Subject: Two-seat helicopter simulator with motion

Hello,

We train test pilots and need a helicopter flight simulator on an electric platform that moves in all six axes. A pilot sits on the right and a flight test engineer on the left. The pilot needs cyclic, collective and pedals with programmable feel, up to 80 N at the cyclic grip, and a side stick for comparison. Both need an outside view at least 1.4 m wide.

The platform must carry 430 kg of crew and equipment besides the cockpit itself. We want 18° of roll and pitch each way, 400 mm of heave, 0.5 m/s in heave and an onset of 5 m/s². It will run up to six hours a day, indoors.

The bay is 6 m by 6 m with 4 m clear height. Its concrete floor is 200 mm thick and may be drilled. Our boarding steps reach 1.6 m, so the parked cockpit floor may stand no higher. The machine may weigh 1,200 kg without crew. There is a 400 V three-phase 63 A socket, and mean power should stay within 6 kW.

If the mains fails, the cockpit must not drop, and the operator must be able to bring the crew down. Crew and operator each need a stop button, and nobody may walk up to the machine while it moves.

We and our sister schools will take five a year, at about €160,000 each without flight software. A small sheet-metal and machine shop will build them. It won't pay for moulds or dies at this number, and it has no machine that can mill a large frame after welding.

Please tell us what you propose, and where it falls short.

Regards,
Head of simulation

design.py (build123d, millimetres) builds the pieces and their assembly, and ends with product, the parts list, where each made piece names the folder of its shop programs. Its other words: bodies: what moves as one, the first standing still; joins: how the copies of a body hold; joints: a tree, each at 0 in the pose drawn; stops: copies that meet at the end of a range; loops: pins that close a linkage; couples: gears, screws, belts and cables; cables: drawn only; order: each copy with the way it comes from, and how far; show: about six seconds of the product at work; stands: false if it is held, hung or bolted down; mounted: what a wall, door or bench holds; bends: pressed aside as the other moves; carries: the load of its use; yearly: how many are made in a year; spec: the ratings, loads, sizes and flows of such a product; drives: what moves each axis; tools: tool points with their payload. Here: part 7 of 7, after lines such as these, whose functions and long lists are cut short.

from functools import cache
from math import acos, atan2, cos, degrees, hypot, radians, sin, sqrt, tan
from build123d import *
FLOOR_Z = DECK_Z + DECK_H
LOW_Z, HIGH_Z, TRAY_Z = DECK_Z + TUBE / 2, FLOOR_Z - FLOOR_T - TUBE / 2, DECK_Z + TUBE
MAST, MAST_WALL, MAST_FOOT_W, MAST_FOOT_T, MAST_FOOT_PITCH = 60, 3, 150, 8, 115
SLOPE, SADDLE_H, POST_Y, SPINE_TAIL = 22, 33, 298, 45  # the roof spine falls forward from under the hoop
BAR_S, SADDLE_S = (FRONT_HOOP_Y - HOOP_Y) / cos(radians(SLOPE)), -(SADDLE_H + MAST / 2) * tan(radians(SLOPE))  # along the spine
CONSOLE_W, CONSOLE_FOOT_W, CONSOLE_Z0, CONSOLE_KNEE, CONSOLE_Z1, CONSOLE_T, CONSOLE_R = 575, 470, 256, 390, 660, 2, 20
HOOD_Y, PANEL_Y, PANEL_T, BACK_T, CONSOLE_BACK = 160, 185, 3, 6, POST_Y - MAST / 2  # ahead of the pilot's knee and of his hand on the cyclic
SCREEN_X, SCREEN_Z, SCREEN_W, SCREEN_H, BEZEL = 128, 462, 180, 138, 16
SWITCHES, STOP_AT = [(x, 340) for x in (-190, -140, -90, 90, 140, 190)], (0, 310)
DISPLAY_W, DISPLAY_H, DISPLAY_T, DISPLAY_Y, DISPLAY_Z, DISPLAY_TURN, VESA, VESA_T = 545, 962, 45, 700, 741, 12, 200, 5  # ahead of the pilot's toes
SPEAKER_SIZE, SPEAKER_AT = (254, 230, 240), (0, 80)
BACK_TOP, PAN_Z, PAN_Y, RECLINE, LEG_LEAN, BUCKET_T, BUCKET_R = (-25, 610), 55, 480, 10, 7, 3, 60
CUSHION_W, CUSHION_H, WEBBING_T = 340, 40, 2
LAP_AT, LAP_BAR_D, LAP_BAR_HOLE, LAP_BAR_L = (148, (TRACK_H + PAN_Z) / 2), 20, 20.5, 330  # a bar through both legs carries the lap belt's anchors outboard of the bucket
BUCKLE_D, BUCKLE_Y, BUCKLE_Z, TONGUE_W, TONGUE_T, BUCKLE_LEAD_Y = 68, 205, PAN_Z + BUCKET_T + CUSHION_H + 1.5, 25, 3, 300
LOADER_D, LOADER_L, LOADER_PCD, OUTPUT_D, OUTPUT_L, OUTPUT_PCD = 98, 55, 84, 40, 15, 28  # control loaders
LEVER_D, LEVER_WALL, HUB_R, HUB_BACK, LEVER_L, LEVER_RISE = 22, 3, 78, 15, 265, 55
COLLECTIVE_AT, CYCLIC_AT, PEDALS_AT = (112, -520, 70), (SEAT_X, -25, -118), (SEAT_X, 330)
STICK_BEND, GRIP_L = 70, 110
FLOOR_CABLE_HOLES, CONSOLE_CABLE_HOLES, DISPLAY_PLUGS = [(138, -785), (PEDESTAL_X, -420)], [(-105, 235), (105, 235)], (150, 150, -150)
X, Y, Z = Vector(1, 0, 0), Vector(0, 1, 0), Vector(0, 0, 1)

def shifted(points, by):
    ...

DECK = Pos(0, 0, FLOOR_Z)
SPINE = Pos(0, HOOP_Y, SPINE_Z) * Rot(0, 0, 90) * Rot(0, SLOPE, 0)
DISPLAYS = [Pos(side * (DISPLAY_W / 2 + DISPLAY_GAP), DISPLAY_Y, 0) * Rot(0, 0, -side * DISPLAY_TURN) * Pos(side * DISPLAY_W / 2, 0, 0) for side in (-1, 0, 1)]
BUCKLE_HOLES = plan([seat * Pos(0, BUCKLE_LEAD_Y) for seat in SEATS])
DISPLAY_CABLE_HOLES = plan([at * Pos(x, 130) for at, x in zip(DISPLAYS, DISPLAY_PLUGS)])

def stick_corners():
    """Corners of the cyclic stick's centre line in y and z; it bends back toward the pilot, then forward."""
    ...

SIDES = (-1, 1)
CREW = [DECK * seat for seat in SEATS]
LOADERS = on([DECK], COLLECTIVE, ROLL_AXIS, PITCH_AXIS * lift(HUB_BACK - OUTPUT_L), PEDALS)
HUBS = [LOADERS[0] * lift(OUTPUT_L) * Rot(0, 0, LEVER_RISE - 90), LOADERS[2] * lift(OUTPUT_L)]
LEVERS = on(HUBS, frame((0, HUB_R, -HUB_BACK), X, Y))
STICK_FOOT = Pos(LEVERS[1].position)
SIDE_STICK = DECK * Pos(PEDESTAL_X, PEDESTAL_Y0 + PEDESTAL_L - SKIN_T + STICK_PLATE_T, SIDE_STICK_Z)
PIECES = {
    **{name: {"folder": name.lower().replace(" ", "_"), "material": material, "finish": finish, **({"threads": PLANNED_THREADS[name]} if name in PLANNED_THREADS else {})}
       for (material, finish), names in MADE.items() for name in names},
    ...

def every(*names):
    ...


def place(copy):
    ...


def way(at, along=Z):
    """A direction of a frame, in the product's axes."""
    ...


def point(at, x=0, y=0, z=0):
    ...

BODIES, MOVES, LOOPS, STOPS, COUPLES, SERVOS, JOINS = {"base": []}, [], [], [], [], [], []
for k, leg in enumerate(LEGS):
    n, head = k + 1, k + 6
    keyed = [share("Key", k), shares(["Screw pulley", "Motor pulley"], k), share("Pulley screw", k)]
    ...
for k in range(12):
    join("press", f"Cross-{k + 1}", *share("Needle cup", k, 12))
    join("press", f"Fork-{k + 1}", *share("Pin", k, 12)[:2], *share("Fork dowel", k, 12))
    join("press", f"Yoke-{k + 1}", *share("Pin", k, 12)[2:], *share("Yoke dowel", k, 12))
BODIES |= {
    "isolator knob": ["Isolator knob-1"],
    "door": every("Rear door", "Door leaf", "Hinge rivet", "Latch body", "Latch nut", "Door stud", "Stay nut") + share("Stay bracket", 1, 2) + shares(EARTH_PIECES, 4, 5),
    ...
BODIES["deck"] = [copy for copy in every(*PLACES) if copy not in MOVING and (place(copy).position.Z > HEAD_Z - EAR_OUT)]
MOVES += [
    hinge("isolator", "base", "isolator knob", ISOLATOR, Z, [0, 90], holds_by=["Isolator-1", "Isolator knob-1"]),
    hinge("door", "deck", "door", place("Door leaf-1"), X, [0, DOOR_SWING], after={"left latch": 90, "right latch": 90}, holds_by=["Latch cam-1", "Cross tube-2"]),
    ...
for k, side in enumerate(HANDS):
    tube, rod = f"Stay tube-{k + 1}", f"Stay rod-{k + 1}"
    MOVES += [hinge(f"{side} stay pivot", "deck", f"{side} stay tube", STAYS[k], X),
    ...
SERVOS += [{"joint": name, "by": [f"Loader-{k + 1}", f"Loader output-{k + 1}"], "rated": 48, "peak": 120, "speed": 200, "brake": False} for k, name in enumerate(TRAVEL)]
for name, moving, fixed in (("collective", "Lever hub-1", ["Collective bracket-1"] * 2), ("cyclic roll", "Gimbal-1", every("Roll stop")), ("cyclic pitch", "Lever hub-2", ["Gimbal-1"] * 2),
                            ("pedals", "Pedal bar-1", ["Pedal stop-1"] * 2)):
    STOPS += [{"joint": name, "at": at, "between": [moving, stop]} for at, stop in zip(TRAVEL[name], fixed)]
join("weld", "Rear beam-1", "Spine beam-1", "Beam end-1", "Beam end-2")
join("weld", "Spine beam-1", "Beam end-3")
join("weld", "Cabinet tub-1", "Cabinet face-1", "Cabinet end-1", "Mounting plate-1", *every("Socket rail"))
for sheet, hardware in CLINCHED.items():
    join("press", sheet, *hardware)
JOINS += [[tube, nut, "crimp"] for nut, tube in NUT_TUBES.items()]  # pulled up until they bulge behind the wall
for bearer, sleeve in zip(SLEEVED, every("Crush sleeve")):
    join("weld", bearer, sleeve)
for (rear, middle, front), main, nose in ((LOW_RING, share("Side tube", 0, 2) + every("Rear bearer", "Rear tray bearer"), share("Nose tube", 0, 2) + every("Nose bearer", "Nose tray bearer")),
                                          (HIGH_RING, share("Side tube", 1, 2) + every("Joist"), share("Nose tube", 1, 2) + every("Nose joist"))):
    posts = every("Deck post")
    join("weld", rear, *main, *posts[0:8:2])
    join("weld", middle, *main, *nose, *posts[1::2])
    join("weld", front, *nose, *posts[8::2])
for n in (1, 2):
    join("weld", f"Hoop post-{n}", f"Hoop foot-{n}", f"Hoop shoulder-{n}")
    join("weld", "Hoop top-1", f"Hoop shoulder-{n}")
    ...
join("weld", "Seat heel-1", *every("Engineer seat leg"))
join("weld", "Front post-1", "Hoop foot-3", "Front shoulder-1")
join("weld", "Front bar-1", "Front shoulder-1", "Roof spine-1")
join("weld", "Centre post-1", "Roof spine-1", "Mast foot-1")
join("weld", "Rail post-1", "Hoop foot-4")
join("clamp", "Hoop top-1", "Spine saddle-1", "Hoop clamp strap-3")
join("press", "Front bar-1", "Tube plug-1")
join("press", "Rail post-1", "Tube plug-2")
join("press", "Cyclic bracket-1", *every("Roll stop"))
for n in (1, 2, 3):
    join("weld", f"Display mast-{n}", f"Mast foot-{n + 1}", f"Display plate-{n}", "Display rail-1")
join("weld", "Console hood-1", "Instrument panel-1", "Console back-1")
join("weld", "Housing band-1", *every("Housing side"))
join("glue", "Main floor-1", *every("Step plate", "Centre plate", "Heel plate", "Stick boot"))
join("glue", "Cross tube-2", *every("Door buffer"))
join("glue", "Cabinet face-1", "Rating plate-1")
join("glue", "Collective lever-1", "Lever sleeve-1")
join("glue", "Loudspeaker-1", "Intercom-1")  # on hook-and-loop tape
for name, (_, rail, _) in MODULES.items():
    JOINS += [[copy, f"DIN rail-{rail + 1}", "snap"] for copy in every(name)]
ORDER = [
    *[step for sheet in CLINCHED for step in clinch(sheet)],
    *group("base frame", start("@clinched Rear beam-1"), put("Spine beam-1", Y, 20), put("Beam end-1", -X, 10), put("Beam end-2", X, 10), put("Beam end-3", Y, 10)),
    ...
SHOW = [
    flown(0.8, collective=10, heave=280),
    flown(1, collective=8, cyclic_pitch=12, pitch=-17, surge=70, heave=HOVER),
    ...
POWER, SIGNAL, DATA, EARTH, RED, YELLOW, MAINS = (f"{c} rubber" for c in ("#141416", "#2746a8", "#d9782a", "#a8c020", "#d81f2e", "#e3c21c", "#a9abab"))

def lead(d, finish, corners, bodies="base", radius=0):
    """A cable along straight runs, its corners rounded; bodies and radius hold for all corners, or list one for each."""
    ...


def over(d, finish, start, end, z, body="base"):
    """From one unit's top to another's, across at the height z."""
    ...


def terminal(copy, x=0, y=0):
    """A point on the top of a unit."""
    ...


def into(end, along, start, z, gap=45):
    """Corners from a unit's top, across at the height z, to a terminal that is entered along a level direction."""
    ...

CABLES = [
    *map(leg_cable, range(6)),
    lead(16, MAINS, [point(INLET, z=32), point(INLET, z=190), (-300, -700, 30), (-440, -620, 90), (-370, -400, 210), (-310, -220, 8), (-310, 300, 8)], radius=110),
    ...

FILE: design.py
def riser(d, finish, source, hole, end, along, gap=60):
    """From a unit inside the deck, up through a hole in the floor, to a terminal in the cockpit."""
    end, under = Vector(end) + Z * FLOOR_Z, FLOOR_Z - 130
    before = end - along * gap
    corners = [source, (source.X, source.Y, under), (source.X, hole[1], under), (*hole, under), (*hole, end.Z), before, end]
    return lead(d, finish, [p for k, p in enumerate(corners) if not k or (Vector(p) - Vector(corners[k - 1])).length > 1], "deck")


def buckle_lead(k):
    """From a buckle's switch beside the lap belt, round the seat's foot and down through the floor."""
    source, edge, y, z = terminal("Power distributor-1", 160 * k - 80, -40), -CUSHION_W / 2 - 6, BUCKLE_Y + BUCKLE_D / 2, LAP_AT[1]
    route = [(0, y, BUCKLE_Z + 4), (0, y + 20, BUCKLE_Z + 4), (edge, y + 20, BUCKLE_Z + 4), (edge, y + 20, z), (edge, PAN_Y - 20, z), (0, PAN_Y - 20, z), (0, BUCKLE_LEAD_Y, z)]
    return lead(4, SIGNAL, [*[point(CREW[k], *at) for at in route], (*BUCKLE_HOLES[k], FLOOR_Z - 100), (source.X, source.Y, FLOOR_Z - 100), source], "deck")


def grip_lead(k, tube, lever, case):
    """From a grip's buttons down its tube and through the hub to its loader."""
    under = [point(HUBS[k], 0, y, z) for y, z in ((HUB_R - 16, -HUB_BACK), (HUB_R - 16, -55), (LOADER_D / 2, -55))]
    return lead(3, SIGNAL, [*tube, *under], [lever] * (len(tube) + 1) + [case] * 2, [STICK_BEND] * len(tube) + [9] * len(under))


CABLES += [
    *[riser(d, POWER, terminal(source, x, y), (hole[0] + dx, hole[1]), point(at, plug + dx, DISPLAY_T, z), -way(at, Y))
      for at, plug, hole, computer, x in zip(DISPLAYS, DISPLAY_PLUGS, DISPLAY_CABLE_HOLES, (1, 2, 2), (-120, -60, 100))
      for d, source, y, dx, z in ((7, f"Computer-{computer}", 20, -6, 400), (7, "Power distributor-1", 45, 6, 430))],
    *[riser(7, POWER, terminal("Computer-3", 150 + 20 * side, 150), (hole[0], hole[1] + 2), (hole[0], hole[1] + 2, SCREEN_Z - SCREEN_H / 2), Z, 0) for side, hole in zip(SIDES, CONSOLE_CABLE_HOLES)],
    riser(5, SIGNAL, terminal("Power distributor-1", -100, 40), shifted(CONSOLE_CABLE_HOLES, (7, -4))[0], (STOP_AT[0] - 11, PANEL_Y + 35, STOP_AT[1]), X, 40),
    riser(5, SIGNAL, terminal("Computer-3", 100, 150), shifted(CONSOLE_CABLE_HOLES, (-7, -4))[0], (SWITCHES[0][0], PANEL_Y + 25, SWITCHES[0][1]), -Y, 35),
    *[lead(3, SIGNAL, [(x, PANEL_Y + y, FLOOR_Z + z) for x, y in ((a + 3, 25), (a + 3, 60), (b - 3, 60), (b - 3, 25))], "deck") for (a, z), (b, _) in zip(SWITCHES, SWITCHES[1:])],
    riser(6, POWER, terminal("Power distributor-1", 100, 40), shifted(CONSOLE_CABLE_HOLES, (7, -4))[1], (CONSOLE_CABLE_HOLES[1][0] + 7, SPEAKER_AT[1] + SPEAKER_SIZE[1] / 2, 120), -Y, 36),
    riser(4, POWER, terminal("Computer-3", 60, 150), shifted(CONSOLE_CABLE_HOLES, (-7, -4))[1], (-30, -4, SPEAKER_SIZE[2] + 6), -Y, 30),
    lead(4, POWER, [point(place("Camera-1"), 35, 0, 55), point(place("Camera-1"), 90, 0, 55), point(DECK * SPINE, BAR_S - 120, -MAST / 2 - 3), point(DECK * SPINE, BAR_S - 60, -MAST / 2 - 3, -MAST / 2 - 8),
                    (MAST / 2 + 3, POST_Y, FLOOR_Z + CONSOLE_Z1 + 12), (MAST / 2 + 3, POST_Y, FLOOR_Z + 80), (CONSOLE_CABLE_HOLES[1][0], CONSOLE_CABLE_HOLES[1][1] - 10, FLOOR_Z + 60),
                    (CONSOLE_CABLE_HOLES[1][0], CONSOLE_CABLE_HOLES[1][1] - 10, FLOOR_Z - 150), terminal("Computer-2", -160, -150) + Z * 80, terminal("Computer-2", -160, -150)], "deck"),
    *map(buckle_lead, range(2)),
    # control loaders
    over(14, POWER, terminal("Loader supply-1", 100, 60), terminal("Loader hub-1", 70, -30), TRAY_Z + 150, "deck"),
    over(6, DATA, terminal("Power distributor-1", 150, -30), terminal("Loader hub-1", -70, 30), TRAY_Z + 160, "deck"),
    *[riser(7, YELLOW, terminal("Loader hub-1", x, -30), (FLOOR_CABLE_HOLES[0][0] + dx, FLOOR_CABLE_HOLES[0][1]), (COLLECTIVE_AT[0] - 20 + dx, COLLECTIVE_AT[1] - 28, 30), Y, 40)
      for x, dx in ((-70, -5), (-50, 5))],
    riser(8, POWER, terminal("Loader hub-1", 40, -30), FLOOR_CABLE_HOLES[1], point(SIDE_STICK) - Z * FLOOR_Z, Y, 80),
    lead(8, POWER, into(point(LOADERS[1], z=-LOADER_L), Y, terminal("Loader hub-1", -30, 0), FLOOR_Z - 230), "deck"),
    lead(8, POWER, into(point(LOADERS[2], z=-LOADER_L), -X, terminal("Loader hub-1", 60, 30), FLOOR_Z - 260, 80), ["deck"] * 3 + ["gimbal"] * 2),
    over(8, POWER, terminal("Loader hub-1", 10, 30), point(LOADERS[3], z=-LOADER_L), FLOOR_Z - 280, "deck"),
    grip_lead(0, [point(LEVERS[0], z=LEVER_L)], "collective", "deck"),
    grip_lead(1, [point(STICK_FOOT, 0, *at) for at in stick_corners()[0][:0:-1]], "cyclic", "gimbal"),
]


product = {
    "name": "Helicopter flight simulator on a six-axis electric motion platform",
    "yearly": 5,
    "pieces": PIECES,
    "bodies": BODIES,
    "joins": JOINS,
    "joints": MOVES,
    "stops": STOPS,
    "loops": LOOPS,
    "couples": COUPLES,
    "drives": SERVOS,
    "tools": [{"on": "Main floor-1", "at": [0, -300, FLOOR_Z + 350], "payload_kg": 430}],  # crew and equipment; with the cockpit, about 1000 kg move
    "bends": [["Stick boot-1", "Cyclic stick-1"], *[[buffer, "Rear door-1"] for buffer in every("Door buffer")]],
    "cables": CABLES,
    "order": ORDER,
    "show": SHOW,
    "carries": [{"on": [f"Seat cushion-{n}"], "newtons": 1000} for n in (1, 2)],
    "stands": False,
    "mounted": every("Rear anchor block", "Front anchor block", "Anchor stud"),
    "spec": {"grams": 1010000, "volts": 400, "watts": 6000},
}
